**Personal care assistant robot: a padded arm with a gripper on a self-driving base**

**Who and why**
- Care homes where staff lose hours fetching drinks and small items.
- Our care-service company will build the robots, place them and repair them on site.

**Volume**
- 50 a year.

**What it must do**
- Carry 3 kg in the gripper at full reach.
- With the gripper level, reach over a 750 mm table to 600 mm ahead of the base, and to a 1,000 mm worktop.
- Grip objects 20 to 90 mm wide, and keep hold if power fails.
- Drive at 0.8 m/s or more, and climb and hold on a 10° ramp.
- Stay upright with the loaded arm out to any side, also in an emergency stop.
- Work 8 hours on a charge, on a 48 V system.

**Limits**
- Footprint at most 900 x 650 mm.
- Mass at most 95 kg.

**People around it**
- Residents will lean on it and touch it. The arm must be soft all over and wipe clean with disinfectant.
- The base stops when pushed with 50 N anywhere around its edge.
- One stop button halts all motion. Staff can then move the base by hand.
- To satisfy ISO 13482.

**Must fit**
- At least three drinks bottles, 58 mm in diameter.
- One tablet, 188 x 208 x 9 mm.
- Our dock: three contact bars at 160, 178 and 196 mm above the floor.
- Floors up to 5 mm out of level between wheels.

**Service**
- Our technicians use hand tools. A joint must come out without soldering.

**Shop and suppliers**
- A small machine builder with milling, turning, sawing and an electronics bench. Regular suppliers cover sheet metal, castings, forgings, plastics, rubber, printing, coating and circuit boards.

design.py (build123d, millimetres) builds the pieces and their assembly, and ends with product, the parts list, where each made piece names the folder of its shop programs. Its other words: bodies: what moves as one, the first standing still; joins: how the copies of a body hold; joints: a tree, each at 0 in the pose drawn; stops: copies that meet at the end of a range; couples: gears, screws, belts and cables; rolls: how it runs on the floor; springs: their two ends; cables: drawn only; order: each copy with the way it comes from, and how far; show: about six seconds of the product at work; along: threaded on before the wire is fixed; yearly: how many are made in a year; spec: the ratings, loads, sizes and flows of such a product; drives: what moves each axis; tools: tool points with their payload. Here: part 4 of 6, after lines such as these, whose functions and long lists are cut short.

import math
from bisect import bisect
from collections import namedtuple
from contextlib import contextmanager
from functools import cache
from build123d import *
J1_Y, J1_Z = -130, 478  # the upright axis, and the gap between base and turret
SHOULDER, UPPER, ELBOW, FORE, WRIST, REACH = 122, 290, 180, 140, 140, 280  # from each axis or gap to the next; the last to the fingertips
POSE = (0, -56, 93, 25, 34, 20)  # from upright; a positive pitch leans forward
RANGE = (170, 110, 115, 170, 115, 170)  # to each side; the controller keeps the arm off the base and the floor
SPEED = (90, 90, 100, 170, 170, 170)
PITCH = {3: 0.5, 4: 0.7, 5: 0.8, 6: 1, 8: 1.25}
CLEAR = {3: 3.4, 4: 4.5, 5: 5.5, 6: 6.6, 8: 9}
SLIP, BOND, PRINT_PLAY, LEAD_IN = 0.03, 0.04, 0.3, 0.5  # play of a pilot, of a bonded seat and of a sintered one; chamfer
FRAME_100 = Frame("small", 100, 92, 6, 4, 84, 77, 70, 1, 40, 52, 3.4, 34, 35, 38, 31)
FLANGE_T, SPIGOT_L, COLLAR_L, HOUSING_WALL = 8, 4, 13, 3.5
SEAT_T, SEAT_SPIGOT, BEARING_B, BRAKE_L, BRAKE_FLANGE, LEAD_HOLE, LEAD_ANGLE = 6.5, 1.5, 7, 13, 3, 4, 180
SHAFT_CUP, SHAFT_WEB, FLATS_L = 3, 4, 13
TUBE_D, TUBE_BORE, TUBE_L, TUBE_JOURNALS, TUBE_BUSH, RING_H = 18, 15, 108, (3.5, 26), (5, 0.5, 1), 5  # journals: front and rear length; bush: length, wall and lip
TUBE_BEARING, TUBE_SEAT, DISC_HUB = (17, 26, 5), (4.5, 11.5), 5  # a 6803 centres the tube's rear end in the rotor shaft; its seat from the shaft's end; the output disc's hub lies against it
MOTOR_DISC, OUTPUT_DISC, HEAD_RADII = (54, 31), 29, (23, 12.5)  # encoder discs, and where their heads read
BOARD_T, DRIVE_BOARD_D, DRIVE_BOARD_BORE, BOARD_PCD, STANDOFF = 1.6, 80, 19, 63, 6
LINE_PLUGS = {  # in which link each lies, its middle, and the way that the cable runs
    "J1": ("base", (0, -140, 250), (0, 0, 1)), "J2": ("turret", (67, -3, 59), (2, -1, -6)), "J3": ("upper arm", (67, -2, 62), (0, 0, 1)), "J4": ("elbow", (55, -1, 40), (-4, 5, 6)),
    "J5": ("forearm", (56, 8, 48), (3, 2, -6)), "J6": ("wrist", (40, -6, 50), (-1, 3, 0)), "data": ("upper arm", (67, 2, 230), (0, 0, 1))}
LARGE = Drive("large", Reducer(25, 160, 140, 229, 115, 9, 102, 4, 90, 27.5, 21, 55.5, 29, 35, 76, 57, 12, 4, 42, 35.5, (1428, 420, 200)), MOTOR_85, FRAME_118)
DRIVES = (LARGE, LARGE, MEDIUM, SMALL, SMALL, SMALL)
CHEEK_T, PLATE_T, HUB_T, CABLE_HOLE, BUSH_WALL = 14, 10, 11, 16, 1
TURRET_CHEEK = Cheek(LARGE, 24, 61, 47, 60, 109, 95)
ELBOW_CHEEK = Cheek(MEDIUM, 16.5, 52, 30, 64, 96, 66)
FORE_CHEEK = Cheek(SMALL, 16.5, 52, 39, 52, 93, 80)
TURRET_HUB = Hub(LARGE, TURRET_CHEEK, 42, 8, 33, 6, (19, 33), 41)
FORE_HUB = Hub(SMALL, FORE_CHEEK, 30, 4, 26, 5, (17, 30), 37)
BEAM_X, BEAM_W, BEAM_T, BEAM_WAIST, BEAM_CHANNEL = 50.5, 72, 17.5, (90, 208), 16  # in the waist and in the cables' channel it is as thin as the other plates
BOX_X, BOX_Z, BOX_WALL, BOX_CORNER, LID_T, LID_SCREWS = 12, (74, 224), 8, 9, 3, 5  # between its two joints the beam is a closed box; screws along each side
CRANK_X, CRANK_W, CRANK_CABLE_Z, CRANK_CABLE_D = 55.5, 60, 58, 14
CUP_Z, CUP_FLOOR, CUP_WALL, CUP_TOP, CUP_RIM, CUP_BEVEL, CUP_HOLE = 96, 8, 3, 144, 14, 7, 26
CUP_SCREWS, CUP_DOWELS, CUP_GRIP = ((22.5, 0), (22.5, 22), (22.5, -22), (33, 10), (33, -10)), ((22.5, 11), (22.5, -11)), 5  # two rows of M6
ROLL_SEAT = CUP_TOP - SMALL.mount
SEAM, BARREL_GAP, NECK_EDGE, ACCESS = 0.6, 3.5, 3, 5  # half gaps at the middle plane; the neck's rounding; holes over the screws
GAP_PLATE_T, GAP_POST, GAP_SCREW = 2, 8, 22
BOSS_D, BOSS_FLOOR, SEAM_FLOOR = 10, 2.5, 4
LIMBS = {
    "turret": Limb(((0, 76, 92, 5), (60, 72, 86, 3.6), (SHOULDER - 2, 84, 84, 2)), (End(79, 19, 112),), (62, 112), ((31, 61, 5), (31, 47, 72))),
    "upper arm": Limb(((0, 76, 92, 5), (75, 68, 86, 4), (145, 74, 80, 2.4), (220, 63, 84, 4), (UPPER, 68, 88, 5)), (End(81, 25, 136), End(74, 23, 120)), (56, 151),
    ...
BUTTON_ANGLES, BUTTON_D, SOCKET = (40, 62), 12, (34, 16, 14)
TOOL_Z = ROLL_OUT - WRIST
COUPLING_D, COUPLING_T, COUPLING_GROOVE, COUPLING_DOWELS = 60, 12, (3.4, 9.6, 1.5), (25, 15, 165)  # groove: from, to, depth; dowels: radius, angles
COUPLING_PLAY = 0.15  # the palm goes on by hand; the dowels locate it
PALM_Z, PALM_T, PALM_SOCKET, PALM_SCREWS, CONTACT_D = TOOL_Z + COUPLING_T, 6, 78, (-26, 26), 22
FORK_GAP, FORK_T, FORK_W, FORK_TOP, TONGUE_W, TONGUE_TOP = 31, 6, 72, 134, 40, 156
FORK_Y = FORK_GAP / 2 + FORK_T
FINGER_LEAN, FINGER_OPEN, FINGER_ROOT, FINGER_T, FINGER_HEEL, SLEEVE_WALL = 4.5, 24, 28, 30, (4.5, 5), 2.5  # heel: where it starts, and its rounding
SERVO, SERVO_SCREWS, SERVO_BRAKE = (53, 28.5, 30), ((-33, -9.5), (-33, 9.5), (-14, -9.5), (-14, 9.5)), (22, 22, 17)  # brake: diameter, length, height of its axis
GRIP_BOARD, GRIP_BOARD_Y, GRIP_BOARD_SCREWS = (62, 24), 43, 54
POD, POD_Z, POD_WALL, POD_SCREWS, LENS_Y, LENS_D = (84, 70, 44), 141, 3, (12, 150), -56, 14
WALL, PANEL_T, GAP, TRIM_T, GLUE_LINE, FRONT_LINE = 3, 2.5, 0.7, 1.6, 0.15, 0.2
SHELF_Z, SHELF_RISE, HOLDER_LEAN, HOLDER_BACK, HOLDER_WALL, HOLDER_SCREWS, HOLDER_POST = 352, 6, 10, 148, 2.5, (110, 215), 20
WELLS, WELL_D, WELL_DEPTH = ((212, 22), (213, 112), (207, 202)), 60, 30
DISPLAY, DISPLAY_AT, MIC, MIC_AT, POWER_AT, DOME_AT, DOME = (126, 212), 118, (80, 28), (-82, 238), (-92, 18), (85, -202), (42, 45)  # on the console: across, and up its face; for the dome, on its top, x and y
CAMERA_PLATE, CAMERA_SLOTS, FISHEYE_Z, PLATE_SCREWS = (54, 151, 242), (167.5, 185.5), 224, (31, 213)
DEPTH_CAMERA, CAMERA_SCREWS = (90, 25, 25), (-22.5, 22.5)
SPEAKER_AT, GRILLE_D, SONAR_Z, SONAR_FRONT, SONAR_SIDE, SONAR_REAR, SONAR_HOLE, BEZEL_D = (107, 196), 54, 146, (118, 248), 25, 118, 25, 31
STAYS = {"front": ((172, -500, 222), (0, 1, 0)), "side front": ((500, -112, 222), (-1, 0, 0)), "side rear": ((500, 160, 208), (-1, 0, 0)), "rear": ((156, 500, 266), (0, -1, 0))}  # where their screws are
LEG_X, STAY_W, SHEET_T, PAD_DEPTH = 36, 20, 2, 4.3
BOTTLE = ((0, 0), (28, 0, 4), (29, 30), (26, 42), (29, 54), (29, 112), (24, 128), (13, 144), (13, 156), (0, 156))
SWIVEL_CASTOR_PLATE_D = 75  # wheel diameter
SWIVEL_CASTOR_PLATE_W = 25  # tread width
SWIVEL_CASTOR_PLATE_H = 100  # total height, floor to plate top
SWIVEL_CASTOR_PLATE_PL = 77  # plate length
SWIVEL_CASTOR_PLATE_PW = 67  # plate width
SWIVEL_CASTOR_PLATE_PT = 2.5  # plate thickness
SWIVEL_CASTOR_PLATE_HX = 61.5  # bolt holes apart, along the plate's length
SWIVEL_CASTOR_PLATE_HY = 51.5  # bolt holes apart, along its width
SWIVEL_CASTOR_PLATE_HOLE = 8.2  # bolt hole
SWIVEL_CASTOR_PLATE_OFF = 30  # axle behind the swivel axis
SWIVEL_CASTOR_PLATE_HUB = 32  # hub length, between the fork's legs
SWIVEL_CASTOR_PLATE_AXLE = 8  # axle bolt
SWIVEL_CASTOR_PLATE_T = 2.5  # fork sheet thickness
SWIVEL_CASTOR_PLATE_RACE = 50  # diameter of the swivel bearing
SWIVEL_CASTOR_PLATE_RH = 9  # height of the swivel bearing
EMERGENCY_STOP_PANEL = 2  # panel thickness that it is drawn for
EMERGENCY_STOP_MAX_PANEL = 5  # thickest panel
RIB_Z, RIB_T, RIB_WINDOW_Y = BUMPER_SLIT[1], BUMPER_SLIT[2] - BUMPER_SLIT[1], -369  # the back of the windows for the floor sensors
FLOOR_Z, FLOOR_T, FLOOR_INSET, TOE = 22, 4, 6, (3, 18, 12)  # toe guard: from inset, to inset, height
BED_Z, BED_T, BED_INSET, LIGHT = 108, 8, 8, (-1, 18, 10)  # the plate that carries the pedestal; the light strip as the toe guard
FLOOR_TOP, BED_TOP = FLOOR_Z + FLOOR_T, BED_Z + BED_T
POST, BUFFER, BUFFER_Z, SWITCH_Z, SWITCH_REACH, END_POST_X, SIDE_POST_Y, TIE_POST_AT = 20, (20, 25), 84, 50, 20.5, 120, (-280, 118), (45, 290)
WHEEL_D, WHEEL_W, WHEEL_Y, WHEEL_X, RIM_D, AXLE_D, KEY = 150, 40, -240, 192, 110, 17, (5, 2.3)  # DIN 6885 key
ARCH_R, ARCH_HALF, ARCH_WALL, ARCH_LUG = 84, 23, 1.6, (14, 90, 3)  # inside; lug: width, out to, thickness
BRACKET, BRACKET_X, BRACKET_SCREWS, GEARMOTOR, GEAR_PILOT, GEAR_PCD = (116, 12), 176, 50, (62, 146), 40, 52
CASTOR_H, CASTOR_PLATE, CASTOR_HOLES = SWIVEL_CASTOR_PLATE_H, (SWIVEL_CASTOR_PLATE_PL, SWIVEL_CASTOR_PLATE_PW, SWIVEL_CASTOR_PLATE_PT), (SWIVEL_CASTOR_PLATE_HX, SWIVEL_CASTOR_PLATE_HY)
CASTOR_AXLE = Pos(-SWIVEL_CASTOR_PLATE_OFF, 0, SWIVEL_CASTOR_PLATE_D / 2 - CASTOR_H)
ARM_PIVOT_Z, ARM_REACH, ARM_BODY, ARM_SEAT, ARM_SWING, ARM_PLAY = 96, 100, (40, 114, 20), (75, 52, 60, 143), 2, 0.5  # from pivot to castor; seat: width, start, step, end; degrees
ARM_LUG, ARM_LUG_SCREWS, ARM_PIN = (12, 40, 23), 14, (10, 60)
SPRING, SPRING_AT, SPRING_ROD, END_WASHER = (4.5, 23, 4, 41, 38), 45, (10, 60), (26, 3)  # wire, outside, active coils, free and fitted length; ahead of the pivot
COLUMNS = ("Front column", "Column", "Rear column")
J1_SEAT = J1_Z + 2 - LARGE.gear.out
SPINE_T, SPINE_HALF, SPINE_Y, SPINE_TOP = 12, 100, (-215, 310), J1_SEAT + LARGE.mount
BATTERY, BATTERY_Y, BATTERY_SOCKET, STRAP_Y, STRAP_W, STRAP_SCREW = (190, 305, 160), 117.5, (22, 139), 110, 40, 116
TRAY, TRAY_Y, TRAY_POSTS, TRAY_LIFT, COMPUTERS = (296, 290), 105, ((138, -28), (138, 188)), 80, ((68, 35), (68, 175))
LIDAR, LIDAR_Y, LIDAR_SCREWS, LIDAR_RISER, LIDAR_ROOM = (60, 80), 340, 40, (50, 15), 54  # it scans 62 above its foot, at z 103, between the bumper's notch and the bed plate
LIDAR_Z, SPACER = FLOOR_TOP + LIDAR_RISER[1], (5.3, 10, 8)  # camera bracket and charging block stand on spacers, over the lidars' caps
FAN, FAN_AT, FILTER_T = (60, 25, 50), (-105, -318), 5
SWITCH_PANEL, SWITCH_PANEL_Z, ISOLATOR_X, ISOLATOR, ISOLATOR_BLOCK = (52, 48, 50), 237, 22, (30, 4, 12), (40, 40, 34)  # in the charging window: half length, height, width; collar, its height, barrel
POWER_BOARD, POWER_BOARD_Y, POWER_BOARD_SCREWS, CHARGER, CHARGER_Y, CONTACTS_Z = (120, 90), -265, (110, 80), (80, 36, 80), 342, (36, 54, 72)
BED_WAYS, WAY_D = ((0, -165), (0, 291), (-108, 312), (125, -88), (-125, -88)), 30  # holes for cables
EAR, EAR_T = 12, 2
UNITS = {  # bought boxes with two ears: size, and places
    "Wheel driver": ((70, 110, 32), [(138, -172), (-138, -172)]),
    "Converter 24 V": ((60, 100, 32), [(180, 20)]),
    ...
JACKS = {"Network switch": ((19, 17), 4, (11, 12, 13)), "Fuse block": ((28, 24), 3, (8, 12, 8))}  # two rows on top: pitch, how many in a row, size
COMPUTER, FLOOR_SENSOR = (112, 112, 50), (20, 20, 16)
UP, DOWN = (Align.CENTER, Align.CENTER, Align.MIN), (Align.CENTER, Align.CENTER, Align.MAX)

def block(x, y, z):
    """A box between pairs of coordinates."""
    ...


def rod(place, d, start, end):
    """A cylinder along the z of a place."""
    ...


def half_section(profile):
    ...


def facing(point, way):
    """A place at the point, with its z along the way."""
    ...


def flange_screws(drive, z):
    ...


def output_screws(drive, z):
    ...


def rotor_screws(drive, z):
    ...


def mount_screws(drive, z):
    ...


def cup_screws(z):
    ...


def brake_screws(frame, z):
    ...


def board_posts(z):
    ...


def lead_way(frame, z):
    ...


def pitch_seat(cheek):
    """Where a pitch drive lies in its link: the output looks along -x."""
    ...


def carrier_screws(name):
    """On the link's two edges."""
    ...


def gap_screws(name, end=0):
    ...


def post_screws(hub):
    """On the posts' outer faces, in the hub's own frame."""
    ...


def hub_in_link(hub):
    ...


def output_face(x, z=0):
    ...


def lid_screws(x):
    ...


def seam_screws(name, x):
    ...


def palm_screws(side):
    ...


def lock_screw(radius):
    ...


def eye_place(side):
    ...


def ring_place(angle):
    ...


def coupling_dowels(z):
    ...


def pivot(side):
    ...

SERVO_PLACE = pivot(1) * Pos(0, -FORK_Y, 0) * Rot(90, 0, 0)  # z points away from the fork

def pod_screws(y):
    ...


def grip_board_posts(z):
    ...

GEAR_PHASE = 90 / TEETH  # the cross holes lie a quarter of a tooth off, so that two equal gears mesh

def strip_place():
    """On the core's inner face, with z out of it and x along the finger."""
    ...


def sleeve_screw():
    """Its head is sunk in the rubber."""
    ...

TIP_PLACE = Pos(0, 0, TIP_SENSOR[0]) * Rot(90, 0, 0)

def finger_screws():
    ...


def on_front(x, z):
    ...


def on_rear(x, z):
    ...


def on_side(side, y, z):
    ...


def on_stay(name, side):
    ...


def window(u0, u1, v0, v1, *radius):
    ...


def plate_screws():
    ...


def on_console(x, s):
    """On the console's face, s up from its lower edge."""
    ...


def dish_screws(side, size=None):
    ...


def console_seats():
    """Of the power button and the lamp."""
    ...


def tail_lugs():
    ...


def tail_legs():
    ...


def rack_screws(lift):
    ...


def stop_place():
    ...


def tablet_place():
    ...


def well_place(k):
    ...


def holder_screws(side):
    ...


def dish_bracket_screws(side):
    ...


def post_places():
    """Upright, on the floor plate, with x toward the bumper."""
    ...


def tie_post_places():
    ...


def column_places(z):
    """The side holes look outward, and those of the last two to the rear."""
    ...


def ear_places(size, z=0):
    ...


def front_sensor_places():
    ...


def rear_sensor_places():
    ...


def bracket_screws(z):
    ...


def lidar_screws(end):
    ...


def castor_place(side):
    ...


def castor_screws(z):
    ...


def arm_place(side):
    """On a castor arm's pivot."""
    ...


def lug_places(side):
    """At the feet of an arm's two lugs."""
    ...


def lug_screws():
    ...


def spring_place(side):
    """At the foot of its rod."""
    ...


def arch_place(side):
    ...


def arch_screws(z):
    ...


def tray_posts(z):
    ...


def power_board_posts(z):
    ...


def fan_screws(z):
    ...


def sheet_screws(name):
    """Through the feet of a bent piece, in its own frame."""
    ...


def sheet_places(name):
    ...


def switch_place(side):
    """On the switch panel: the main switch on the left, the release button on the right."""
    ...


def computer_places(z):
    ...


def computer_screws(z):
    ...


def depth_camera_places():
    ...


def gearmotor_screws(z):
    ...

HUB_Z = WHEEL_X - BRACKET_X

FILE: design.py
def make_wheel_hub():
    rim, bore = RIM_D / 2, AXLE_D / 2
    with BuildPart() as hub:
        revolve(half_section([(rim, WHEEL_W, 1), (rim, 0, 1), (bore, 0, LEAD_IN), (bore, WHEEL_W - 10, LEAD_IN), (rim - 6, WHEEL_W - 10), (rim - 6, WHEEL_W, LEAD_IN)]), Axis.Z)
        with PolarLocations(32, 6, 30):
            Hole(11)
        add(block((0, AXLE_D / 2 + KEY[1]), (-KEY[0] / 2, KEY[0] / 2), (-1, WHEEL_W)), mode=Mode.SUBTRACT)
    return hub.part


def make_tyre():
    with BuildPart() as tyre:
        Cylinder(WHEEL_D / 2, WHEEL_W, align=UP)
        chamfer(tyre.edges().filter_by(GeomType.CIRCLE), 4)
        Hole(RIM_D / 2)
    return tyre.part


def make_swivel_castor_plate_plate():
    with BuildPart() as plate:
        with Locations((0, 0, -SWIVEL_CASTOR_PLATE_PT / 2)):
            Box(SWIVEL_CASTOR_PLATE_PL, SWIVEL_CASTOR_PLATE_PW, SWIVEL_CASTOR_PLATE_PT)
        fillet(plate.edges().filter_by(Axis.Z), 2.5 * SWIVEL_CASTOR_PLATE_PT)
        with GridLocations(SWIVEL_CASTOR_PLATE_HX, SWIVEL_CASTOR_PLATE_HY, 2, 2):
            Hole(SWIVEL_CASTOR_PLATE_HOLE / 2)
        with Locations((0, 0, -SWIVEL_CASTOR_PLATE_PT)):  # upper ball race
            Cone(0.36 * SWIVEL_CASTOR_PLATE_RACE, 0.46 * SWIVEL_CASTOR_PLATE_RACE, 0.45 * SWIVEL_CASTOR_PLATE_RH, rotation=(180, 0, 0), align=(Align.CENTER, Align.CENTER, Align.MIN))
        floor = SWIVEL_CASTOR_PLATE_PT + SWIVEL_CASTOR_PLATE_RH + SWIVEL_CASTOR_PLATE_T
        with Locations((0, 0, -floor / 2 - 0.2)):  # king pin, riveted under the fork
            Cylinder(SWIVEL_CASTOR_PLATE_AXLE / 2 + 1, floor + 0.4 - SWIVEL_CASTOR_PLATE_PT)
        with Locations((0, 0, -floor - 0.2)):
            Cone(0.8 * SWIVEL_CASTOR_PLATE_AXLE + 1, 0.6 * SWIVEL_CASTOR_PLATE_AXLE, 0.3 * SWIVEL_CASTOR_PLATE_AXLE, rotation=(180, 0, 0), align=(Align.CENTER, Align.CENTER, Align.MIN))
        Cylinder(0.8 * SWIVEL_CASTOR_PLATE_AXLE, SWIVEL_CASTOR_PLATE_PT, mode=Mode.SUBTRACT)  # the pin's head lies sunk in the plate
    return plate.part


def make_swivel_castor_plate_fork():
    top, axle = -SWIVEL_CASTOR_PLATE_PT - SWIVEL_CASTOR_PLATE_RH, SWIVEL_CASTOR_PLATE_D / 2 - SWIVEL_CASTOR_PLATE_H
    with BuildPart() as fork:
        with BuildSketch(Plane.YZ):  # bent sheet: a crown and two legs
            with Locations((0, top - SWIVEL_CASTOR_PLATE_H)):
                RectangleRounded(SWIVEL_CASTOR_PLATE_HUB + 2 * SWIVEL_CASTOR_PLATE_T, 2 * SWIVEL_CASTOR_PLATE_H, 2.5 * SWIVEL_CASTOR_PLATE_T)
                RectangleRounded(SWIVEL_CASTOR_PLATE_HUB, 2 * SWIVEL_CASTOR_PLATE_H - 2 * SWIVEL_CASTOR_PLATE_T, 1.5 * SWIVEL_CASTOR_PLATE_T, mode=Mode.SUBTRACT)
        extrude(amount=2 * SWIVEL_CASTOR_PLATE_D, both=True)
        with BuildSketch(Plane.XZ):  # outline from the side
            with Locations((-SWIVEL_CASTOR_PLATE_OFF, axle)):
                Circle(1.3 * SWIVEL_CASTOR_PLATE_AXLE)
            with Locations((0, top - SWIVEL_CASTOR_PLATE_RH / 2)):
                Rectangle(SWIVEL_CASTOR_PLATE_RACE, SWIVEL_CASTOR_PLATE_RH)
            make_hull()
        extrude(amount=SWIVEL_CASTOR_PLATE_D, both=True, mode=Mode.INTERSECT)
        with Locations((0, 0, top)):  # lower ball race
            Cone(SWIVEL_CASTOR_PLATE_RACE / 2, 0.46 * SWIVEL_CASTOR_PLATE_RACE, 0.5 * SWIVEL_CASTOR_PLATE_RH, align=(Align.CENTER, Align.CENTER, Align.MIN))
        with Locations((0, 0, top)):
            Cylinder(SWIVEL_CASTOR_PLATE_AXLE / 2 + 1.1, 3 * SWIVEL_CASTOR_PLATE_RH, mode=Mode.SUBTRACT)
        with Locations(Location((-SWIVEL_CASTOR_PLATE_OFF, 0, axle), (90, 0, 0))):
            Cylinder(SWIVEL_CASTOR_PLATE_AXLE / 2, SWIVEL_CASTOR_PLATE_HUB + 2 * SWIVEL_CASTOR_PLATE_T + 1.6 * SWIVEL_CASTOR_PLATE_AXLE)
        for side in (-1, 1):  # bolt head and nut
            with BuildSketch(Plane((-SWIVEL_CASTOR_PLATE_OFF, side * (SWIVEL_CASTOR_PLATE_HUB / 2 + SWIVEL_CASTOR_PLATE_T), axle), (1, 0, 0), (0, side, 0))):
                RegularPolygon(0.8 * SWIVEL_CASTOR_PLATE_AXLE, 6, major_radius=False)
            extrude(amount=0.65 * SWIVEL_CASTOR_PLATE_AXLE)
    return fork.part


def make_swivel_castor_plate_wheel():
    with BuildPart() as wheel:
        with Locations(Location((-SWIVEL_CASTOR_PLATE_OFF, 0, SWIVEL_CASTOR_PLATE_D / 2 - SWIVEL_CASTOR_PLATE_H), (90, 0, 0))):
            Cylinder(SWIVEL_CASTOR_PLATE_D / 2, SWIVEL_CASTOR_PLATE_W)
        chamfer(wheel.edges().filter_by(GeomType.CIRCLE), 0.1 * SWIVEL_CASTOR_PLATE_W)
        for side in (-1, 1):
            with Locations(Location((-SWIVEL_CASTOR_PLATE_OFF, side * SWIVEL_CASTOR_PLATE_W / 2, SWIVEL_CASTOR_PLATE_D / 2 - SWIVEL_CASTOR_PLATE_H), (90, 0, 0))):
                Cylinder(0.38 * SWIVEL_CASTOR_PLATE_D, 0.06 * SWIVEL_CASTOR_PLATE_W, mode=Mode.SUBTRACT)  # the rim lies in from the tread
                Cylinder(0.33 * SWIVEL_CASTOR_PLATE_D, 0.6 * SWIVEL_CASTOR_PLATE_W, mode=Mode.SUBTRACT)
        with Locations(Location((-SWIVEL_CASTOR_PLATE_OFF, 0, SWIVEL_CASTOR_PLATE_D / 2 - SWIVEL_CASTOR_PLATE_H), (90, 0, 0))):
            Cylinder(0.9 * SWIVEL_CASTOR_PLATE_AXLE + 2, SWIVEL_CASTOR_PLATE_HUB - 0.4)
            Cylinder(SWIVEL_CASTOR_PLATE_AXLE / 2 + 0.1, 2 * SWIVEL_CASTOR_PLATE_HUB, mode=Mode.SUBTRACT)
    return wheel.part


def make_buffer():
    with BuildPart() as buffer:
        Cylinder(BUFFER[0] / 2, BUFFER[1], align=UP)
        Cylinder(3, 12, align=DOWN)
    return buffer.part


def make_bumper_switch():
    """It is screwed in or out to 0.3 from the bumper and locked; it trips after 1 more, and has 5 of overtravel."""
    with BuildPart() as switch:
        revolve(half_section([(0, -24), (4, -24, 0.5), (4, 11, 0.5), (2.5, 11), (2.5, SWITCH_REACH, 1), (0, SWITCH_REACH)]), Axis.Z)
    return switch.part


def make_unit(size, fins=True):
    """A bought box with two ears, cooling ribs and a row of sockets."""
    long, wide, high = size
    with BuildPart() as unit:
        Box(*size, align=UP)
        fillet(unit.edges().filter_by(Axis.Z), 2)
        Box(long + 2 * EAR, min(wide - 6, 22), EAR_T, align=UP)
        with Locations(*ear_places(size, EAR_T)):
            Hole(CLEAR[4] / 2, EAR_T)
        if fins:
            with Locations((0, 0, high)), GridLocations(7, 0, int(long / 7) - 1, 1):
                Box(3, wide - 16, 6, mode=Mode.SUBTRACT)
        with Locations((0, -wide / 2, high / 2), (0, wide / 2, high / 2)):
            Box(0.7 * long, 6, min(10, high / 2), mode=Mode.SUBTRACT)
    return unit.part


def jack_places(name):
    (across, along), count, _ = JACKS[name]
    return [Pos(side * across / 2, along * (k - (count - 1) / 2), UNITS[name][0][2]) for side in (-1, 1) for k in range(count)]

def make_jack_unit(name):
    with BuildPart() as unit:
        add(make_unit(UNITS[name][0], False))
        with Locations(*jack_places(name)):
            Box(*JACKS[name][2], align=DOWN, mode=Mode.SUBTRACT)
    return unit.part


def make_isolator_body():
    d, high, barrel = ISOLATOR
    with BuildPart() as body:
        revolve(half_section([(0, -barrel), (8, -barrel, 0.5), (8, 0), (d / 2, 0), (d / 2, high, 1), (4.1, high), (4.1, -6), (0, -6)]), Axis.Z)
    return body.part


def make_isolator_knob():
    d, high, _ = ISOLATOR
    with BuildPart() as knob:
        revolve(half_section([(0, -5.8), (4, -5.8), (4, high + 0.2), (d / 2 - 2, high + 0.2), (d / 2 - 2, high + 3, 0.8), (0, high + 3)]), Axis.Z)
        with BuildSketch(Plane.XY.offset(high + 3)):
            SlotOverall(d - 6, 7, rotation=90)
        extrude(amount=9)
    return knob.part


def make_isolator_contacts():
    with BuildPart() as contacts:
        with Locations((0, 0, -ISOLATOR[2])):
            Box(*ISOLATOR_BLOCK, align=DOWN)
        fillet(contacts.edges().filter_by(Axis.Z), 3)
    return contacts.part


def make_charging_contact():
    with BuildPart() as contact:
        Box(60, 3, 16)
    return contact.part


def make_battery():
    with BuildPart() as battery:
        Box(*BATTERY, align=UP)
        chamfer(battery.edges().filter_by(Axis.Z) + battery.edges().group_by(Axis.Z)[-1], 3)
        with Locations((*BATTERY_SOCKET, BATTERY[2])):
            Box(36, 12, 8, align=DOWN, mode=Mode.SUBTRACT)  # keyed socket
    return battery.part


def make_lidar():
    wide, high = LIDAR
    with BuildPart() as lidar:
        Box(wide, wide, high - 34, align=UP)
        fillet(lidar.edges().filter_by(Axis.Z), 5)
        revolve(half_section([(0, high - 34), (wide / 2 - 2, high - 34), (wide / 2 - 7, high + 1, 1), (0, high + 1)]), Axis.Z)
        add([rod(Pos(side * LIDAR_SCREWS / 2, 0, 0), 4, 0, 8) for side in (1, -1)], mode=Mode.SUBTRACT)
    return lidar.part


def make_depth_camera():
    """z = 0 is its back."""
    long, high, deep = DEPTH_CAMERA
    with BuildPart() as camera:
        with BuildSketch():
            SlotOverall(long, high)
        extrude(amount=deep)
        with Locations((-29, 0, deep), (-12, 0, deep), (21, 0, deep), (33, 0, deep)):
            Hole(3.5, 1)
        add([rod(Pos(x, 0, 0), 3, 0, 5) for x in CAMERA_SCREWS], mode=Mode.SUBTRACT)
    return camera.part


def make_fan():
    wide, high, screws = FAN
    with BuildPart() as fan:
        extrude(window(-wide / 2, wide / 2, -wide / 2, wide / 2, 4), high)
        Hole(wide / 2 - 2)
        Cylinder(13, high - 1, align=UP)
        with PolarLocations(20, 7):
            with Locations(Pos(0, 0, high / 2) * Rot(35, 0, 0)):
                Box(17, 1, 20)
        with GridLocations(screws, screws, 2, 2):
            Hole(CLEAR[4] / 2)
    return fan.part


def make_fan_filter():
    wide, _, screws = FAN
    with BuildPart() as mat:
        extrude(window(-wide / 2, wide / 2, -wide / 2, wide / 2, 4), FILTER_T, dir=(0, 0, 1))
        Hole(wide / 2 - 2)
        Cylinder(wide / 2 - 2, FILTER_T - 2, align=UP)  # the mat
        with GridLocations(screws, screws, 2, 2):
            Hole(CLEAR[4] / 2)
    return mat.part


def make_power_board():
    with BuildPart() as board:
        with BuildSketch():
            Rectangle(*POWER_BOARD)
            with GridLocations(*POWER_BOARD_SCREWS, 2, 2):
                Circle(1.6, mode=Mode.SUBTRACT)
        extrude(amount=BOARD_T)
    return board.part


# ================================================================ assembly
PLACES, BODIES, JOINS, ORDER, FASTENERS = {}, {"base": []}, [], [[]], {}
JOINTS, COUPLES, MOTORS, STOPS, SPRINGS = [], [], [], [], []
STANDARDS = {"Cap screw": "ISO4762 M", "Button screw": "ISO7380 M", "Sunk screw": "ISO10642 M", "Tapping screw": "TAPPING ", "Set screw": "ISO4026 M"}
X, Y, Z = Vector(1, 0, 0), Vector(0, 1, 0), Vector(0, 0, 1)


def numbers(vector):
    return [round(v, 5) + 0.0 for v in vector]


def way(place, direction=Z):
    return (place * Pos(direction)).position - place.position


def fit(piece, place, body="base"):
    """Notes one more copy of a piece, and gives its name."""
    PLACES.setdefault(piece, []).append(place)
    BODIES.setdefault(body, []).append(f"{piece}-{len(PLACES[piece])}")
    return BODIES[body][-1]


def put(names, come=None, travel=150, path=()):
    """One step of the assembly: what comes, and from which side or by which moves."""
    way_in = {"from": numbers(come), "travel": travel} if come else {"path": [numbers(move) for move in path]} if path else {}
    ORDER[-1].append({"put": [names] if isinstance(names, str) else list(names), **way_in})
    return names


def join(how, first, *others):
    JOINS.extend([first, other, how] for other in others)
    return first


@contextmanager
def group(name, come, travel=250):
    """What is built aside, and put in as one."""
    ORDER.append([])
    yield
    steps = ORDER.pop()
    ORDER[-1].append({"group": name, "steps": steps})
    put("@" + name, come, travel)


def fit_each(piece, places, body="base", travel=60):
    """Copies that each come along their own z; those that come the same way go in together."""
    names, steps = [fit(piece, place, body) for place in places], {}
    for name, place in zip(names, places):
        steps.setdefault(tuple(round(v, 3) for v in way(place)), (way(place), []))[1].append(name)
    for come, together in steps.values():
        put(together, come, travel)
    return names


def screws(kind, size, length, places, body="base"):
    piece = f"{kind} {'M' * (kind != 'Tapping screw')}{size}x{length}"
    FASTENERS[piece] = {"bought": f"{STANDARDS[kind]}{size}x{length}", "finish": "zinc steel" if kind == "Cap screw" or size < 3 else "blackened steel"}
    return fit_each(piece, places, body, length + 60)


def cap_screws(size, length, places, body="base"):
    return screws("Cap screw", size, length, places, body)


def within(frame, places, lift=0):
    return [frame * place * Pos(0, 0, lift) for place in places]


def hinge(name, on, moves, place, limits=None):
    JOINTS.append({"name": name, "type": "hinge", "on": on, "moves": moves, "at": numbers(place.position), "axis": numbers(way(place)), **({"range": limits} if limits else {})})


def copies(name, piece):
    return [place * piece for place in PLACES[name]]


FLIP, TURN, TO_X = Rot(180, 0, 0), Rot(0, 0, 180), Rot(0, 90, 0)
TURRET_AT = Pos(0, J1_Y, J1_Z) * Rot(0, 0, POSE[0])
SHOULDER_AT = TURRET_AT * Pos(0, 0, SHOULDER)
UPPER_AT = SHOULDER_AT * Rot(POSE[1], 0, 0)
ELBOW_AT = UPPER_AT * Pos(0, 0, UPPER) * Rot(POSE[2], 0, 0)
FORE_AT = ELBOW_AT * Pos(0, 0, ELBOW) * Rot(0, 0, POSE[3])
WRIST_AT = FORE_AT * Pos(0, 0, FORE) * Rot(POSE[4], 0, 0)
HEAD_AT = WRIST_AT * Pos(0, 0, WRIST) * Rot(0, 0, POSE[5])
LINKS = {"turret": SHOULDER_AT * FLIP, "upper arm": UPPER_AT * TURN, "elbow": ELBOW_AT, "forearm": FORE_AT * Pos(0, 0, FORE) * FLIP, "wrist": WRIST_AT * TURN, "head": HEAD_AT}
CHAIN = ("base", *LINKS)
AXES = (TURRET_AT, UPPER_AT * TO_X, ELBOW_AT * TO_X, FORE_AT, WRIST_AT * TO_X, HEAD_AT)
# For each drive: the link that holds its housing, with its seat there; the link on its output, with that face.
MOUNTS = (
    ("base", Pos(0, J1_Y, J1_SEAT), "turret", LINKS["turret"] * hub_in_link(TURRET_HUB)),
    ("turret", LINKS["turret"] * pitch_seat(TURRET_CHEEK), "upper arm", LINKS["upper arm"] * output_face(BEAM_X)),
    ("elbow", LINKS["elbow"] * pitch_seat(ELBOW_CHEEK), "upper arm", LINKS["upper arm"] * output_face(BEAM_X, UPPER)),
    ("elbow", LINKS["elbow"] * Pos(0, 0, ROLL_SEAT), "forearm", LINKS["forearm"] * hub_in_link(FORE_HUB)),
    ("forearm", LINKS["forearm"] * pitch_seat(FORE_CHEEK), "wrist", LINKS["wrist"] * output_face(CRANK_X)),
    ("wrist", LINKS["wrist"] * Pos(0, 0, ROLL_SEAT), "head", HEAD_AT * Pos(0, 0, TOOL_Z)))


def build_drive(k):
    """A joint cartridge, from the bare housing to its board."""
    drive, (fixed, seat, driven, face) = DRIVES[k], MOUNTS[k]
    gear, size, frame, axis = drive.gear, drive.name, drive.frame.name, f"J{k + 1}"
    rotor, front, out = f"{axis} rotor", way(seat), face * Pos(0, 0, -gear.out)
    at = lambda z: seat * Pos(0, 0, z)
    with group(f"{axis} drive", front):
        housing = put(fit(f"Drive housing {size}", seat, fixed))
        stator = join("glue", fit(f"Stator {frame}", at(drive.stack_foot), fixed), housing)
        put([stator, fit(f"Windings {frame}", at(drive.stack_foot), fixed)], -front if drive.from_rear else front, 80)
        with group(f"{axis} reducer", front, 120):
            _, output, wave = put([fit(f"Reducer housing {size}", seat, fixed), fit(f"Reducer output {size}", out, driven), fit(f"Reducer input {size}", seat, rotor)])
            shaft = put(fit(f"Rotor shaft {size}", seat, rotor), -front, 30)
            cap_screws(3, 8, within(seat, rotor_screws(drive, drive.input - SHAFT_WEB)), rotor)
            magnets = put(join("glue", fit(f"Rotor {frame}", at(drive.stack_foot), rotor), shaft), -front, 60)
        cap_screws(gear.screw, 16, within(seat, flange_screws(drive, gear.flange)), fixed)
        cover = put(fit(f"Brake seat {size}", at(drive.rear), fixed), -front, 40)
        put([join("glue", fit(f"Bearing outer ring {frame}", at(drive.brake), fixed), cover), join("glue", fit(f"Bearing inner ring {frame}", at(drive.brake), rotor), shaft)], -front, 40)
        put([fit(f"Brake body {frame}", at(drive.brake), fixed), fit(f"Brake disc {frame}", at(drive.brake), rotor)], -front, 40)
        cap_screws(3, 16, within(seat, brake_screws(drive.frame, drive.brake - BRAKE_FLANGE)), fixed)
        join("glue", cover, *fit_each("Lead bush", within(seat, lead_way(drive.frame, drive.rear + SEAT_SPIGOT)), fixed, 30))  # lines the motor lead's way through seat and brake
        ring = put(join("glue", fit(f"Pilot ring {size}", face, driven), output), front, 30)
        tube = put(join("glue", fit("Cable tube", face * Pos(0, 0, RING_H), driven), ring), -front, 130)
        tube_seat = put(join("glue", fit(f"Tube seat {frame}", at(drive.shaft_end), rotor), shaft), -front, 40)
        put([join("glue", fit("Tube bearing outer ring", at(drive.shaft_end + DISC_HUB), rotor), tube_seat),
             join("glue", fit("Tube bearing inner ring", at(drive.shaft_end + DISC_HUB), driven), tube)], -front, 40)
        put(join("glue", fit(f"Motor encoder disc {frame}", at(drive.shaft_end), rotor), shaft), -front, 30)
        put(join("glue", fit("Output encoder disc", out * Pos(0, 0, drive.shaft_end), driven), tube), -front, 40)
        join("press", tube, *fit_each("Tube bush", [face * Pos(0, 0, RING_H), face * Pos(0, 0, RING_H - TUBE_L) * FLIP], driven, 20))
        fit_each("Standoff M3", within(seat, board_posts(drive.board + STANDOFF)), fixed, 30)
        with group(f"{axis} board", -front, 40):
            board = put(fit("Drive board", at(drive.board) * FLIP, fixed))
            join("solder", board, *fit_each("Encoder head", [at(drive.board) * Pos(r, 0, 0) for r in HEAD_RADII], fixed, 20))
        cap_screws(3, 5, within(seat, board_posts(drive.board - BOARD_T)), fixed)
    hinge(axis, CHAIN[k], CHAIN[k + 1], AXES[k], [-RANGE[k] - POSE[k], RANGE[k] - POSE[k]])
    hinge(rotor, fixed, rotor, AXES[k])
    COUPLES.append({"follows": rotor, "drive": axis, "ratio": -gear.ratio if fixed == CHAIN[k] else gear.ratio, "between": [wave, output], "unit": True})
    MOTORS.append({"joint": axis, "by": [stator, magnets], "rated": gear.rated, "peak": gear.peak, "speed": SPEED[k], "brake": True})


def mount_drive(k, thick, length):
    """Builds a drive, and screws it to its plate from behind."""
    drive, (fixed, seat, *_) = DRIVES[k], MOUNTS[k]
    build_drive(k)
    cap_screws(drive.frame.screw, length, within(seat, mount_screws(drive, drive.mount - thick)), fixed)


def end_names(link):
    return ("lower ", "upper ") if link == "upper arm" else ("",)


def close_gaps(link):
    frame = LINKS[link]
    for end, which in enumerate(end_names(link)):
        place = frame * (Pos(0, 0, UPPER) * FLIP if end else Pos()) * Plane.YZ.offset(BARREL_GAP - GAP_PLATE_T).location
        put(fit(f"{link.capitalize()} {which}gap plate", place, link), -way(frame, X))
        screws("Tapping screw", 2.9, GAP_SCREW, within(frame, gap_screws(link, end)), link)


def mount_cheek(k, link, cheek):
    """A cheek with its cable bush and its pitch drive."""
    frame = LINKS[link]
    plate = put(fit(f"{link.capitalize()} cheek", frame, link))
    join("press", plate, *fit_each("Cheek bush", [frame * facing((cheek.x + CHEEK_T, 0, cheek.cable_z), X)], link, 30))
    mount_drive(k, CHEEK_T, 25)
    return plate


def screw_to_output(k):
    drive, (*_, driven, face) = DRIVES[k], MOUNTS[k]
    cap_screws(drive.gear.out_screw, 12, within(face, output_screws(drive, drive.grip)), driven)


def mount_cup(k, link, on):
    """The cup and the roll drive at the end of the elbow or the wrist."""
    frame = LINKS[link]
    join("press", on, *fit_each("Dowel 4x12", [frame * Pos(*p, CUP_Z - 7) for p in CUP_DOWELS], link, 30))
    put(fit("Cup", frame, link), way(frame), 40)
    cap_screws(6, 16, [frame * Pos(*p, CUP_Z + CUP_GRIP) for p in CUP_SCREWS], link)
    build_drive(k)
    cap_screws(FRAME_100.screw, 16, within(frame, cup_screws(CUP_TOP + FLANGE_T)), link)


def mount_hub_and_cheek(k, link, hub):
    """A hub on a roll drive, and on its posts the cheek with the next pitch drive."""
    face, title = MOUNTS[k][3], link.capitalize()
    put(fit(f"{title} hub", face, link), way(face), 60)
    screw_to_output(k)
    with group(f"{link} cheek", way(LINKS[link], X)):
        mount_cheek(k + 1, link, hub.cheek)
    cap_screws(hub.screw, 25, within(face, post_screws(hub), CHEEK_T), link)
    close_gaps(link)


def build_arm():
    with group("turret", Z):  # it is lowered through the shell, and screwed from below through the holders' openings
        build_drive(0)
        mount_hub_and_cheek(0, "turret", TURRET_HUB)
        hang_plugs("turret")
        dress("turret")
    cap_screws(LARGE.frame.screw, 20, within(MOUNTS[0][1], mount_screws(LARGE, LARGE.mount - SPINE_T)))
    with group("upper arm", way(LINKS["upper arm"], X), 150):
        frame = LINKS["upper arm"]
        beam = put(fit("Beam", frame, "upper arm"))
        put(join("glue", fit("Beam lid", frame * Plane.YZ.offset(BOX_X - LID_T).location, "upper arm"), beam), -way(frame, X), 40)
        cap_screws(4, 12, within(frame, lid_screws(BOX_X - LID_T)), "upper arm")
        close_gaps("upper arm")
    screw_to_output(1)
    with group("elbow", way(LINKS["elbow"], X)):
        cheek = mount_cheek(2, "elbow", ELBOW_CHEEK)
        close_gaps("elbow")
        mount_cup(3, "elbow", cheek)
    screw_to_output(2)
    mount_hub_and_cheek(3, "forearm", FORE_HUB)
    with group("wrist", way(LINKS["wrist"], X)):
        crank = put(fit("Crank", LINKS["wrist"], "wrist"))
        close_gaps("wrist")
        mount_cup(5, "wrist", crank)
    screw_to_output(4)
    face = MOUNTS[5][3]
    plate = put(fit("Coupling", face, "head"), way(face), 40)
    screw_to_output(5)
    join("press", plate, *fit_each("Dowel 4x12", within(face, coupling_dowels(COUPLING_T - 7)), "head"))
    join("glue", plate, *fit_each("Contact pins", [face * Pos(0, 0, RING_H)], "head"))


def dress(link):
    """Carriers and cushions of one link; the wrist shares most of the forearm's."""
    frame, title, shared = LINKS[link], link.capitalize(), ("forearm" if link == "wrist" else link).capitalize()
    out, ends = way(frame, X), end_names(link)
    longs = [put(fit(f"{title} {end}long carrier", frame, link), out) for end in ends]
    cap_screws(3, 8, within(frame, carrier_screws(link), BOSS_FLOOR), link)
    short = put(fit(f"{shared} short carrier", frame, link), -out)
    screws("Tapping screw", 2.9, 13, within(frame, seam_screws(link, -SEAM_FLOOR)), link)
    for end, long in zip(ends, longs):
        put(join("glue", fit(f"{title} {end}barrel cushion", frame, link), long), out)
    put(join("glue", fit(f"{shared} side cushion", frame, link), *longs), out)
    join("glue", short, *(put(fit(name, frame, link), -out) for name in [f"{shared} {end}roof cushion" for end in ends] + [f"{shared} collar cushion"]))


HANDS = ((1, "Left"), (-1, "Right"))


def finger_at(side):
    return HEAD_AT * Rot(0, 0, 90 - 90 * side) * pivot(1) * Rot(0, -FINGER_LEAN, 0)


def build_gripper():
    at, ahead, up, gears = HEAD_AT, way(HEAD_AT), way(HEAD_AT, Y), {}
    with group("gripper", ahead, 150):
        palm = put(fit("Palm", at, "head"))
        for wall in (1, -1):
            join("press", palm, *fit_each("Bush", [at * pivot(side) * Rot(-90 * wall, 0, 0) * Pos(0, 0, FORK_GAP / 2) for side in (1, -1)], "head"))
        put(join("glue", fit("Contact pads", at * Pos(0, 0, PALM_Z), "head"), palm), -ahead, 40)
        join("glue", palm, *fit_each("Palm sensor", [at * Pos(0, 0, PALM_Z + PALM_T) * Pos(0, 4.5, 0)], "head", 90))
        for side, hand in HANDS:
            finger, body = finger_at(side), f"{hand.lower()} finger"
            with group(body, way(finger), 80):
                core = put(fit("Finger core", finger, body))
                join("glue", core, *fit_each("Sensor strip", [finger * strip_place()], body), *fit_each("Tip sensor", [finger * TIP_PLACE], body))
                put(join("glue", fit("Finger sleeve", finger, body), core), way(finger))
                screws("Tapping screw", 2.9, 9.5, [finger * sleeve_screw()], body)
            shaft = at * pivot(side) * Rot(0, -side * FINGER_LEAN, 0) * Rot(-90, 0, 0) * Rot(0, 0, 90 - 90 * side - GEAR_PHASE)
            gears[side] = put(fit("Gear shaft", shaft, body), up, 80), shaft
            screws("Button screw", 4, 25, within(finger, finger_screws()), body)
            hinge(body, "head", body, at * pivot(side) * Rot(-90 * side, 0, 0), [0, FINGER_OPEN])
        servo = put([fit("Servo case", at * SERVO_PLACE, "head"), fit("Servo output", gears[1][1] * Pos(0, 0, -FORK_Y) * FLIP, "left finger")], -up, 60)
        cap_screws(3, 35, [at * SERVO_PLACE * Pos(*p, SERVO[2]) for p in SERVO_SCREWS], "head")
        fit_each("Standoff M3", within(at, grip_board_posts(PALM_Z + PALM_T)), "head")
        put(fit("Gripper board", at * Pos(0, GRIP_BOARD_Y, PALM_Z + PALM_T + STANDOFF), "head"), ahead, 80)
        cap_screws(3, 5, within(at, grip_board_posts(PALM_Z + PALM_T + STANDOFF + BOARD_T)), "head")
        with group("camera pod", -up, 80):
            put(join("glue", fit("Gripper camera", at * Pos(0, LENS_Y, POD_Z + POD[2] - 0.5), "head"), put(fit("Camera pod", at, "head"))), -ahead, 60)
        cap_screws(3, 8, within(at, pod_screws(-FORK_Y), POD_WALL), "head")
        carriers = {}
        for side, hand in HANDS:
            with group(f"{hand.lower()} head carrier", way(at, X * side), 120):
                carriers[side] = put(fit(f"{hand} head carrier", at, "head"))
                put(join("glue", fit(f"{hand} ring cushion", at, "head"), carriers[side]), way(at, X * side), 60)
                if side > 0:
                    join("glue", carriers[side], *fit_each("Ring button", [at * ring_place(a) for a in BUTTON_ANGLES], "head"), *fit_each("Ring socket", [at * ring_place(0)], "head"))
            cap_screws(3, 8, within(at, palm_screws(side), BOSS_FLOOR), "head")
        put(join("glue", fit("Head cap cushion", at, "head"), carriers[1]), up)
        for side, hand in HANDS:
            cushion = put(join("glue", fit(f"{hand} head cushion", at, "head"), carriers[side]), way(at, X * side))
            place = at * eye_place(side) * Pos(0, 0, -0.3)
            keeper = join("glue", *fit_each("Eye keeper", [place * Pos(0, 0, -0.5)], "head", 20), cushion)
            with group(f"{hand.lower()} eye", way(place), 40):
                eye = put(fit("Eye", place, "head"))
                magnet = put(join("glue", fit("Magnet", place, "head"), eye), -way(place), 20)
                put(join("glue", fit("Eye ring", place, "head"), eye), way(place), 20)
            join("magnet", magnet, keeper)
    screws("Set screw", 6, 10, [at * lock_screw((COUPLING_D - COUPLING_PLAY) / 2 - COUPLING_GROOVE[2] + 10)], "head")
    COUPLES.append({"follows": "right finger", "drive": "left finger", "ratio": 1, "between": [gears[-1][0], gears[1][0]]})
    MOTORS.append({"joint": "left finger", "by": servo, "rated": 5, "peak": 12, "speed": 60, "brake": True})


def wheel_at(side):
    """On the gearmotor's face: z outward, y up."""
    return Plane((side * BRACKET_X, WHEEL_Y, WHEEL_D / 2), x_dir=(0, side, 0), z_dir=(side, 0, 0)).location


def quarters(z, high):
    return [Pos(0, 0, z), Pos(0, 0, z) * TURN, Pos(0, 0, z + high) * FLIP, Pos(0, 0, z + high) * FLIP * TURN]


def mount_units(name, size, places, length=8):
    names = fit_each(name, places, travel=100)
    cap_screws(4, length, [place * ear for place in places for ear in ear_places(size, EAR_T)])
    return names


def mount_castor(side, hand, bed):
    """A castor on its arm, and the arm's spring; gives the castor's wheel."""
    pivot_at, at, foot = arm_place(side), castor_place(side), spring_place(side)
    body, fork, wheel = (f"{hand.lower()} castor{part}" for part in (" arm", " fork", ""))
    with group(body, -Z, 60):
        arm = put(fit("Castor arm", pivot_at, body))
        join("press", arm, *fit_each("Bush", [pivot_at * Rot(0, 90 * k, 0) * Pos(0, 0, ARM_BODY[0] / 2 - FORK_T) for k in (1, -1)], body, 20))
        pin = put(fit("Dowel 10x60", pivot_at * TO_X * Pos(0, 0, -ARM_PIN[1] / 2)), X, 80)
        join("press", pin, *(put(fit("Castor lug", place), X * k, 40) for place, k in zip(lug_places(side), (1, -1))))
        tyre = put([fit("Castor plate", at, body), fit("Castor fork", at, fork), fit("Castor wheel", at, wheel)], -Z, 60)[-1]
        cap_screws(8, 20, within(at, castor_screws(ARM_PIVOT_Z + ARM_BODY[2] / 2 - CASTOR_H)), body)
        for seat in castor_screws(-CASTOR_PLATE[2]):
            put(fit("Nut M8", at * seat * FLIP, body), path=(-14 * Z, way(at, Y * math.copysign(30, seat.position.Y)), -120 * Z))
    cap_screws(5, 30, [place * p for place in lug_places(side) for p in lug_screws()])
    put(fit("Spring rod", foot), -Z, 80)
    spring = put(fit("Castor spring", foot), -Z, 80)
    put(fit("Wheel washer", foot * FLIP), -Z, 40)
    cap_screws(6, 70, [foot * FLIP * Pos(0, 0, END_WASHER[1])])
    hinge(body, "base", body, pivot_at * TO_X, [-ARM_SWING, ARM_SWING])  # on a level floor it stands at mid travel
    hinge(fork, body, fork, at)
    hinge(wheel, fork, wheel, Pos((at * CASTOR_AXLE).position) * TO_X)
    STOPS.extend({"joint": body, "at": end * ARM_SWING, "between": [arm, bed]} for end in (1, -1))
    SPRINGS.append({"copy": spring, "from": ["base", numbers(foot.position)], "to": [body, numbers(foot.position + SPRING[-1] * Z)]})
    return [wheel, tyre]


def mount_bumper(piece, place, rib_place, out, buffers):
    skin = fit(piece, place)
    with group(skin.lower(), out, 150):
        put(skin)
        join("glue", skin, put(fit(f"{piece} rib", rib_place), -out), *buffers)


def build_chassis():
    """The floor plate comes off from below, and lets out the battery, the lidars and the wheel drives."""
    floor, tyres, under = put(fit("Floor plate", Pos())), [], Pos(0, 0, -FLOOR_T) * FLIP
    join("glue", floor, *(put(fit("Toe guard", place), Z) for place in quarters(FLOOR_TOP, TOE[2])))
    buffers = []
    for k, place in enumerate(post_places()):
        with group(f"post {k + 1}", Z):
            put(fit("Bumper post" if k < 4 else "Post", place))
            buffers += fit_each("Buffer", [place * facing((POST / 2, 0, BUFFER_Z - FLOOR_TOP), X)])
            for piece in ("Bumper switch", "Thin nut M8"):
                fit_each(piece, [place * facing((POST / 2, 0, SWITCH_Z - FLOOR_TOP), X)])
    fit_each("Tie post", tie_post_places())
    for side, hand in HANDS:
        at, body = wheel_at(side), f"{hand.lower()} wheel"
        with group(body, Z):
            put(fit("Wheel bracket", at))
            motor = put([fit("Gearmotor", at), fit("Gearmotor shaft", at, body)], -way(at), 80)
            cap_screws(5, 16, within(at, gearmotor_screws(7)))
            tyres.append([body, put([fit(piece, at * Pos(0, 0, HUB_Z), body) for piece in ("Wheel hub", "Tyre")], way(at), 60)[-1]])
            fit_each("Wheel washer", [at * Pos(0, 0, HUB_Z + WHEEL_W - 10)], body)
            cap_screws(6, 16, [at * Pos(0, 0, HUB_Z + WHEEL_W - 7)], body)
        hinge(body, "base", body, Pos(at.position) * TO_X)
        MOTORS.append({"joint": body, "by": motor, "rated": 11, "peak": 25, "speed": 764, "brake": True})
    screws("Button screw", 6, 16, [p * under for p in post_places() + tie_post_places() + bracket_screws(FLOOR_TOP)])
    for piece, z in (("Lidar riser", FLOOR_TOP), ("Lidar", LIDAR_Z)):
        fit_each(piece, [Pos(0, end * LIDAR_Y, z) for end in (-1, 1)])
    screws("Button screw", 4, 25, [p * under for p in lidar_screws(-1) + lidar_screws(1)])
    for (_, hand), place, seat in zip(HANDS, sheet_places("sensor"), front_sensor_places()):
        with group(f"{hand.lower()} floor sensor", Z, 100):
            bracket = put(fit("Sensor bracket", place))
            join("press", bracket, *fit_each("Clinch nut", [seat * ear * FLIP for ear in ear_places(FLOOR_SENSOR, -SHEET_T)], travel=10))
            mount_units("Floor sensor", FLOOR_SENSOR, [seat], 6)
        cap_screws(4, 6, within(place, sheet_screws("sensor")))
    mount_units("Floor sensor", FLOOR_SENSOR, rear_sensor_places(), 6)
    with group("bed", Z):
        bed = put(fit("Bed plate", Pos()))
        join("press", bed, *fit_each("Bed bush", [Pos(*at, BED_TOP) for at in BED_WAYS]))
        for k, name in enumerate(COLUMNS):
            fit_each(name, column_places(BED_TOP)[2 * k:2 * k + 2])
        screws("Sunk screw", 8, 25, [p * FLIP for p in column_places(BED_Z)[:2]])
        cap_screws(8, 25, [p * FLIP for p in column_places(BED_Z)[2:]])
        tyres += [mount_castor(side, hand, bed) for side, hand in HANDS]
    cap_screws(6, 20, [p * Pos(0, 0, BED_TOP - FLOOR_TOP) for p in post_places()[4:] + tie_post_places() + bracket_screws(FLOOR_TOP)])
    fit_each("Wheel arch", [arch_place(side) for side in (1, -1)])
    cap_screws(4, 8, [arch_place(side) * p for side in (1, -1) for p in arch_screws(ARCH_LUG[2])])
    left_rib, right_rib = quarters(RIB_Z, RIB_T)[::3]
    for k, place in enumerate((Pos(), TURN)):
        mount_bumper("End bumper", place, Pos(0, 0, RIB_Z) * place, way(place, -Y), buffers[2 * k:2 * k + 2])
    for k, (place, rib_place) in enumerate(((Pos(), left_rib), (TURN, right_rib))):
        mount_bumper("Side bumper", place, rib_place, way(place, X), buffers[4 + 2 * k:6 + 2 * k])
    for place in quarters(BED_TOP, LIGHT[2]):
        put(join("glue", fit("Light tape", place), put(join("glue", fit("Light diffuser", place), bed), Z), bed), Z)
    return tyres


def mount_switches():
    """A hand reaches both through the charging window, at the end that the arm is farthest from."""
    panel, main, release = sheet_places("switch")[0], switch_place(1), switch_place(-1)
    with group("switch panel", Y, 100):
        put(fit("Switch panel", panel))
        pair = put([fit("Main switch knob", main, "main switch"), fit("Main switch body", main)], Y, 40)
        fit_each("Release button", [release])
        fit_each("Panel nut", [p * Pos(0, 0, -SHEET_T) * FLIP for p in (main, release)])
        put(fit("Main switch contacts", main), -Y, 60)
    cap_screws(5, 10, within(panel, sheet_screws("switch")))
    hinge("main switch", "base", "main switch", main, [0, 90])
    JOINTS[-1]["holds_by"] = pair


def build_electrics():
    put(fit("Battery", Pos(0, BATTERY_Y, FLOOR_TOP)), Z, 400)
    fit_each("Battery strap", sheet_places("strap"))
    for name, (size, places) in UNITS.items():
        mount_units(name, size, [Pos(*at, BED_TOP) for at in places])
    bracket, dock = sheet_places("camera")[0], Pos(0, CHARGER_Y, BED_TOP + SPACER[2])
    fit_each("Spacer", within(dock, ear_places(CHARGER), -SPACER[2]) + within(bracket, sheet_screws("camera"), -SHEET_T - SPACER[2]))
    charger = mount_units("Charging block", CHARGER, [dock], 16)[0]
    contacts = [put(fit("Charging contact", dock * Pos(0, CHARGER[1] / 2 + 1.5, z)), Y, 40) for z in CONTACTS_Z]
    join("glue", charger, *contacts)  # they are sold sprung in their block
    mount_switches()
    fit_each("Fan filter", [Pos(*FAN_AT, BED_TOP)])
    fit_each("Fan", [Pos(*FAN_AT, BED_TOP + FILTER_T)])
    cap_screws(4, 35, fan_screws(BED_TOP + FILTER_T + FAN[1]))
    fit_each("Standoff M3", power_board_posts(BED_TOP))
    fit_each("Power board", [Pos(0, POWER_BOARD_Y, BED_TOP + STANDOFF)])
    cap_screws(3, 5, power_board_posts(BED_TOP + STANDOFF + BOARD_T))
    with group("depth cameras", Z):
        put(fit("Camera bracket", bracket))
        fit_each("Depth camera", depth_camera_places())
        cap_screws(3, 6, [p * Pos(x, 0, -SHEET_T) * FLIP for p in depth_camera_places() for x in CAMERA_SCREWS])
    cap_screws(5, 16, within(bracket, sheet_screws("camera")))
    for name in STAYS:
        for (side, hand), place in zip(HANDS, sheet_places(name)):
            with group(f"{hand.lower()} {name} stay", Z, 60):
                stay = put(fit(f"{name.capitalize()} stay", place))
                join("press", stay, *fit_each("Clinch nut", [on_stay(name, side) * Pos(0, 0, -PAD_DEPTH - SHEET_T) * FLIP], travel=10))
    cap_screws(5, 10, [place * p for name in (*STAYS, "strap") for place in sheet_places(name) for p in sheet_screws(name)])
    fit_each("Standoff M5", tray_posts(BED_TOP))
    top = BED_TOP + TRAY_LIFT + SHEET_T
    with group("tray", Z, 60):
        tray = put(fit("Tray", Pos(0, 0, top - SHEET_T)))
        join("press", tray, *fit_each("Clinch nut", [p * FLIP for p in computer_screws(top - SHEET_T)], travel=10))
    cap_screws(5, 10, tray_posts(top))
    mount_units("Computer", COMPUTER, [p * Rot(0, 0, 90) for p in computer_places(top)], 6)
    put(fit("Spine", Pos()), Z, 250)
    cap_screws(8, 30, column_places(SPINE_TOP))


def line_plug_place(name):
    link, middle, along = LINE_PLUGS[name]
    return LINKS.get(link, Pos()) * facing(middle, along)


def hang_plugs(*links):
    """The plugs hang in their cables."""
    for name, (link, *_) in LINE_PLUGS.items():
        if link in links:
            put(fit("Data plug" if name == "data" else "Bus plug", line_plug_place(name), link), way(LINKS.get(link, Pos()), Y if link == "wrist" else X), 60)


def fit_sonars(trim, places):
    for place in within(Pos(), places, GLUE_LINE + TRIM_T + 0.1):
        bezel = join("glue", *fit_each("Sonar bezel", [place]), trim)
        join("glue", *fit_each("Sonar", [place]), bezel)


def build_bearers():
    """What the shell is screwed to, above its stays."""
    stop = stop_place()
    with group("tail", Z, 200):
        put(fit("Tail", Pos()))
        put([fit("Stop button body", stop), fit("Stop button head", stop, "stop button")], way(stop), 60)
        put(fit("Stop button nut", stop * Pos(0, 0, EMERGENCY_STOP_PANEL - EMERGENCY_STOP_MAX_PANEL)), path=(-12 * way(stop), -35 * Y, -200 * Z))
        put(fit("Stop button contacts", stop), path=(-12 * way(stop), -35 * Y, -200 * Z))
    JOINTS.append({"name": "stop button", "type": "slide", "on": "base", "moves": "stop button", "at": numbers(stop.position), "axis": numbers(-way(stop)), "range": [0, 5]})
    cap_screws(4, 12, within(Pos(), tail_legs(), 4))
    for side, hand in HANDS:
        put(fit(f"{hand} dish bracket", Pos()), X * side)
        cap_screws(4, 12, within(Pos(), dish_bracket_screws(side), 4))
    fit_each("Rubber washer", within(Pos(), [on_stay(name, side) for name in STAYS for side in (1, -1)] + [screw for screw, _ in tail_lugs()], -PAD_DEPTH), travel=20)

def build_shell():
    """The shell is fitted out on the bench, and lowered over the chassis."""
    mic, eye = on_console(*MIC_AT), on_front(0, FISHEYE_Z)
    with group("shell", Z, 450):
        shell = put(fit("Shell", Pos()))
        put(join("glue", fit("Display", on_console(0, DISPLAY_AT)), shell), -way(mic), 40)
        for piece, place, bow in zip(("Power button", "Signal lamp"), console_seats(), (0, 0.5)):  # the lamp's nut bears on its corners
            fit_each(piece, [place * Pos(0, 0, FRONT_LINE / 2)])
            put(fit("Panel nut", place * Pos(0, 0, -PANEL_T - FRONT_LINE / 2 - bow) * FLIP), -way(place), 30)
        fit_each("Microphone", [mic * Pos(0, 0, FRONT_LINE / 2)])
        screws("Button screw", 6, 10, [mic * Pos(0, 0, -PANEL_T - FRONT_LINE) * FLIP])
        put(join("glue", fit("Front deck trim", Pos()), shell), Z, 100)
        for side, hand in HANDS:
            lengths = [put(join("glue", fit(f"{hand} side trim {end}", Pos()), shell), X * side, 60) for end in ("front", "rear")]
            fit_sonars(lengths[0], [on_side(side, SONAR_SIDE, SONAR_Z)])
        for side, hand in HANDS:
            trim = put(join("glue", fit(f"{hand} front trim", Pos()), shell), -Y)
            fit_sonars(trim, [on_front(side * x, SONAR_Z) for x in SONAR_FRONT])
            place = on_front(side * SPEAKER_AT[0], SPEAKER_AT[1])
            grille = join("glue", *fit_each("Speaker grille", [place]), trim)
            put(join("glue", fit("Speaker", place * Pos(0, 0, -3)), grille), -way(place), 40)
        plate = put(fit("Camera plate", Pos()), -Y)
        screws("Button screw", 3, 8, within(Pos(), plate_screws(), 2))
        fit_each("Nut M3", [p * Pos(0, 0, -PANEL_T - FRONT_LINE / 2) * FLIP for p in plate_screws()], travel=20)
        put(join("glue", fit("Fisheye camera", eye * Pos(0, 0, 4.5)), plate), -way(eye), 40)
    seats = within(Pos(), [on_stay(name, side) for name in list(STAYS)[:3] for side in (1, -1)], 0.6 * FRONT_LINE)
    for piece, seat, head in zip(["Screw cap"] * 2 + ["White screw cap"] * 4, seats, screws("Button screw", 4, 10, seats)):
        join("press", *fit_each(piece, [seat]), head)
    for size, length in ((3.5, 13), (2.9, 9.5)):
        screws("Tapping screw", size, length, within(Pos(), dish_screws(1, size) + dish_screws(-1, size), FRONT_LINE))
    put(join("glue", fit("Rear deck trim", Pos()), shell), Z, 100)
    fit_each("Rack", [Pos()])
    screws("Tapping screw", 3.5, 16, rack_screws(GLUE_LINE + TRIM_T + 4))


def build_covers():
    for side, hand in HANDS:
        put(fit(f"{hand} holder", Pos()), X * side, 200)
        cap_screws(4, 12, within(Pos(), holder_screws(side), 4))
    with group("rear", Y):
        panel = put(fit("Rear panel", Pos()))
        for side, hand in HANDS:
            fit_sonars(put(join("glue", fit(f"{hand} rear trim", Pos()), panel), Y), [on_rear(side * SONAR_REAR, SONAR_Z)])
    screws("Button screw", 4, 10, [on_stay("rear", side) for side in (1, -1)])
    screws("Tapping screw", 3.5, 13, [screw for screw, _ in tail_lugs()])


def load_up():
    join("rests", *fit_each("Tablet", [tablet_place()]), "Rack-1")
    well = well_place(0)
    place = Pos(-well.position.X, well.position.Y, well.position.Z) * Rot(0, -HOLDER_LEAN, 0) * Pos(0, 0, -WELL_DEPTH)
    put([join("rests", fit("Bottle", place), "Right holder-1"), fit("Bottle cap", place * Pos(0, 0, BOTTLE[-1][1]))], way(place), 60)


TYRES = build_chassis()
build_electrics()
hang_plugs("base")
build_bearers()
build_shell()
build_arm()
hang_plugs(*CHAIN[2:])
for link in list(LIMBS)[1:]:
    dress(link)
build_gripper()
build_covers()
load_up()


# ================================================================ pieces
WHITE, ORANGE, GREY, BLACK, ALLOY = "#f1f2f5 plastic", "#d4762c plastic", "#8d9099 plastic", "black plastic", "aluminium 6061-T6"


def made(material, finish, *names):
    return {name: {"folder": name.lower().replace(" ", "_"), "material": material, "finish": finish} for name in names}


def bought(what, material, finish, grams, threads=None, **more):
    return {"bought": what, "material": material, "finish": finish, "grams": grams, **({"threads": threads} if threads else {}), **more}


def threads(places, d, deep, male=False, pitch=None):
    return [{"male": male, "d": d, "pitch": pitch or PITCH[d], "from": numbers(p.position), "to": numbers((p * Pos(0, 0, -deep)).position)} for p in places]
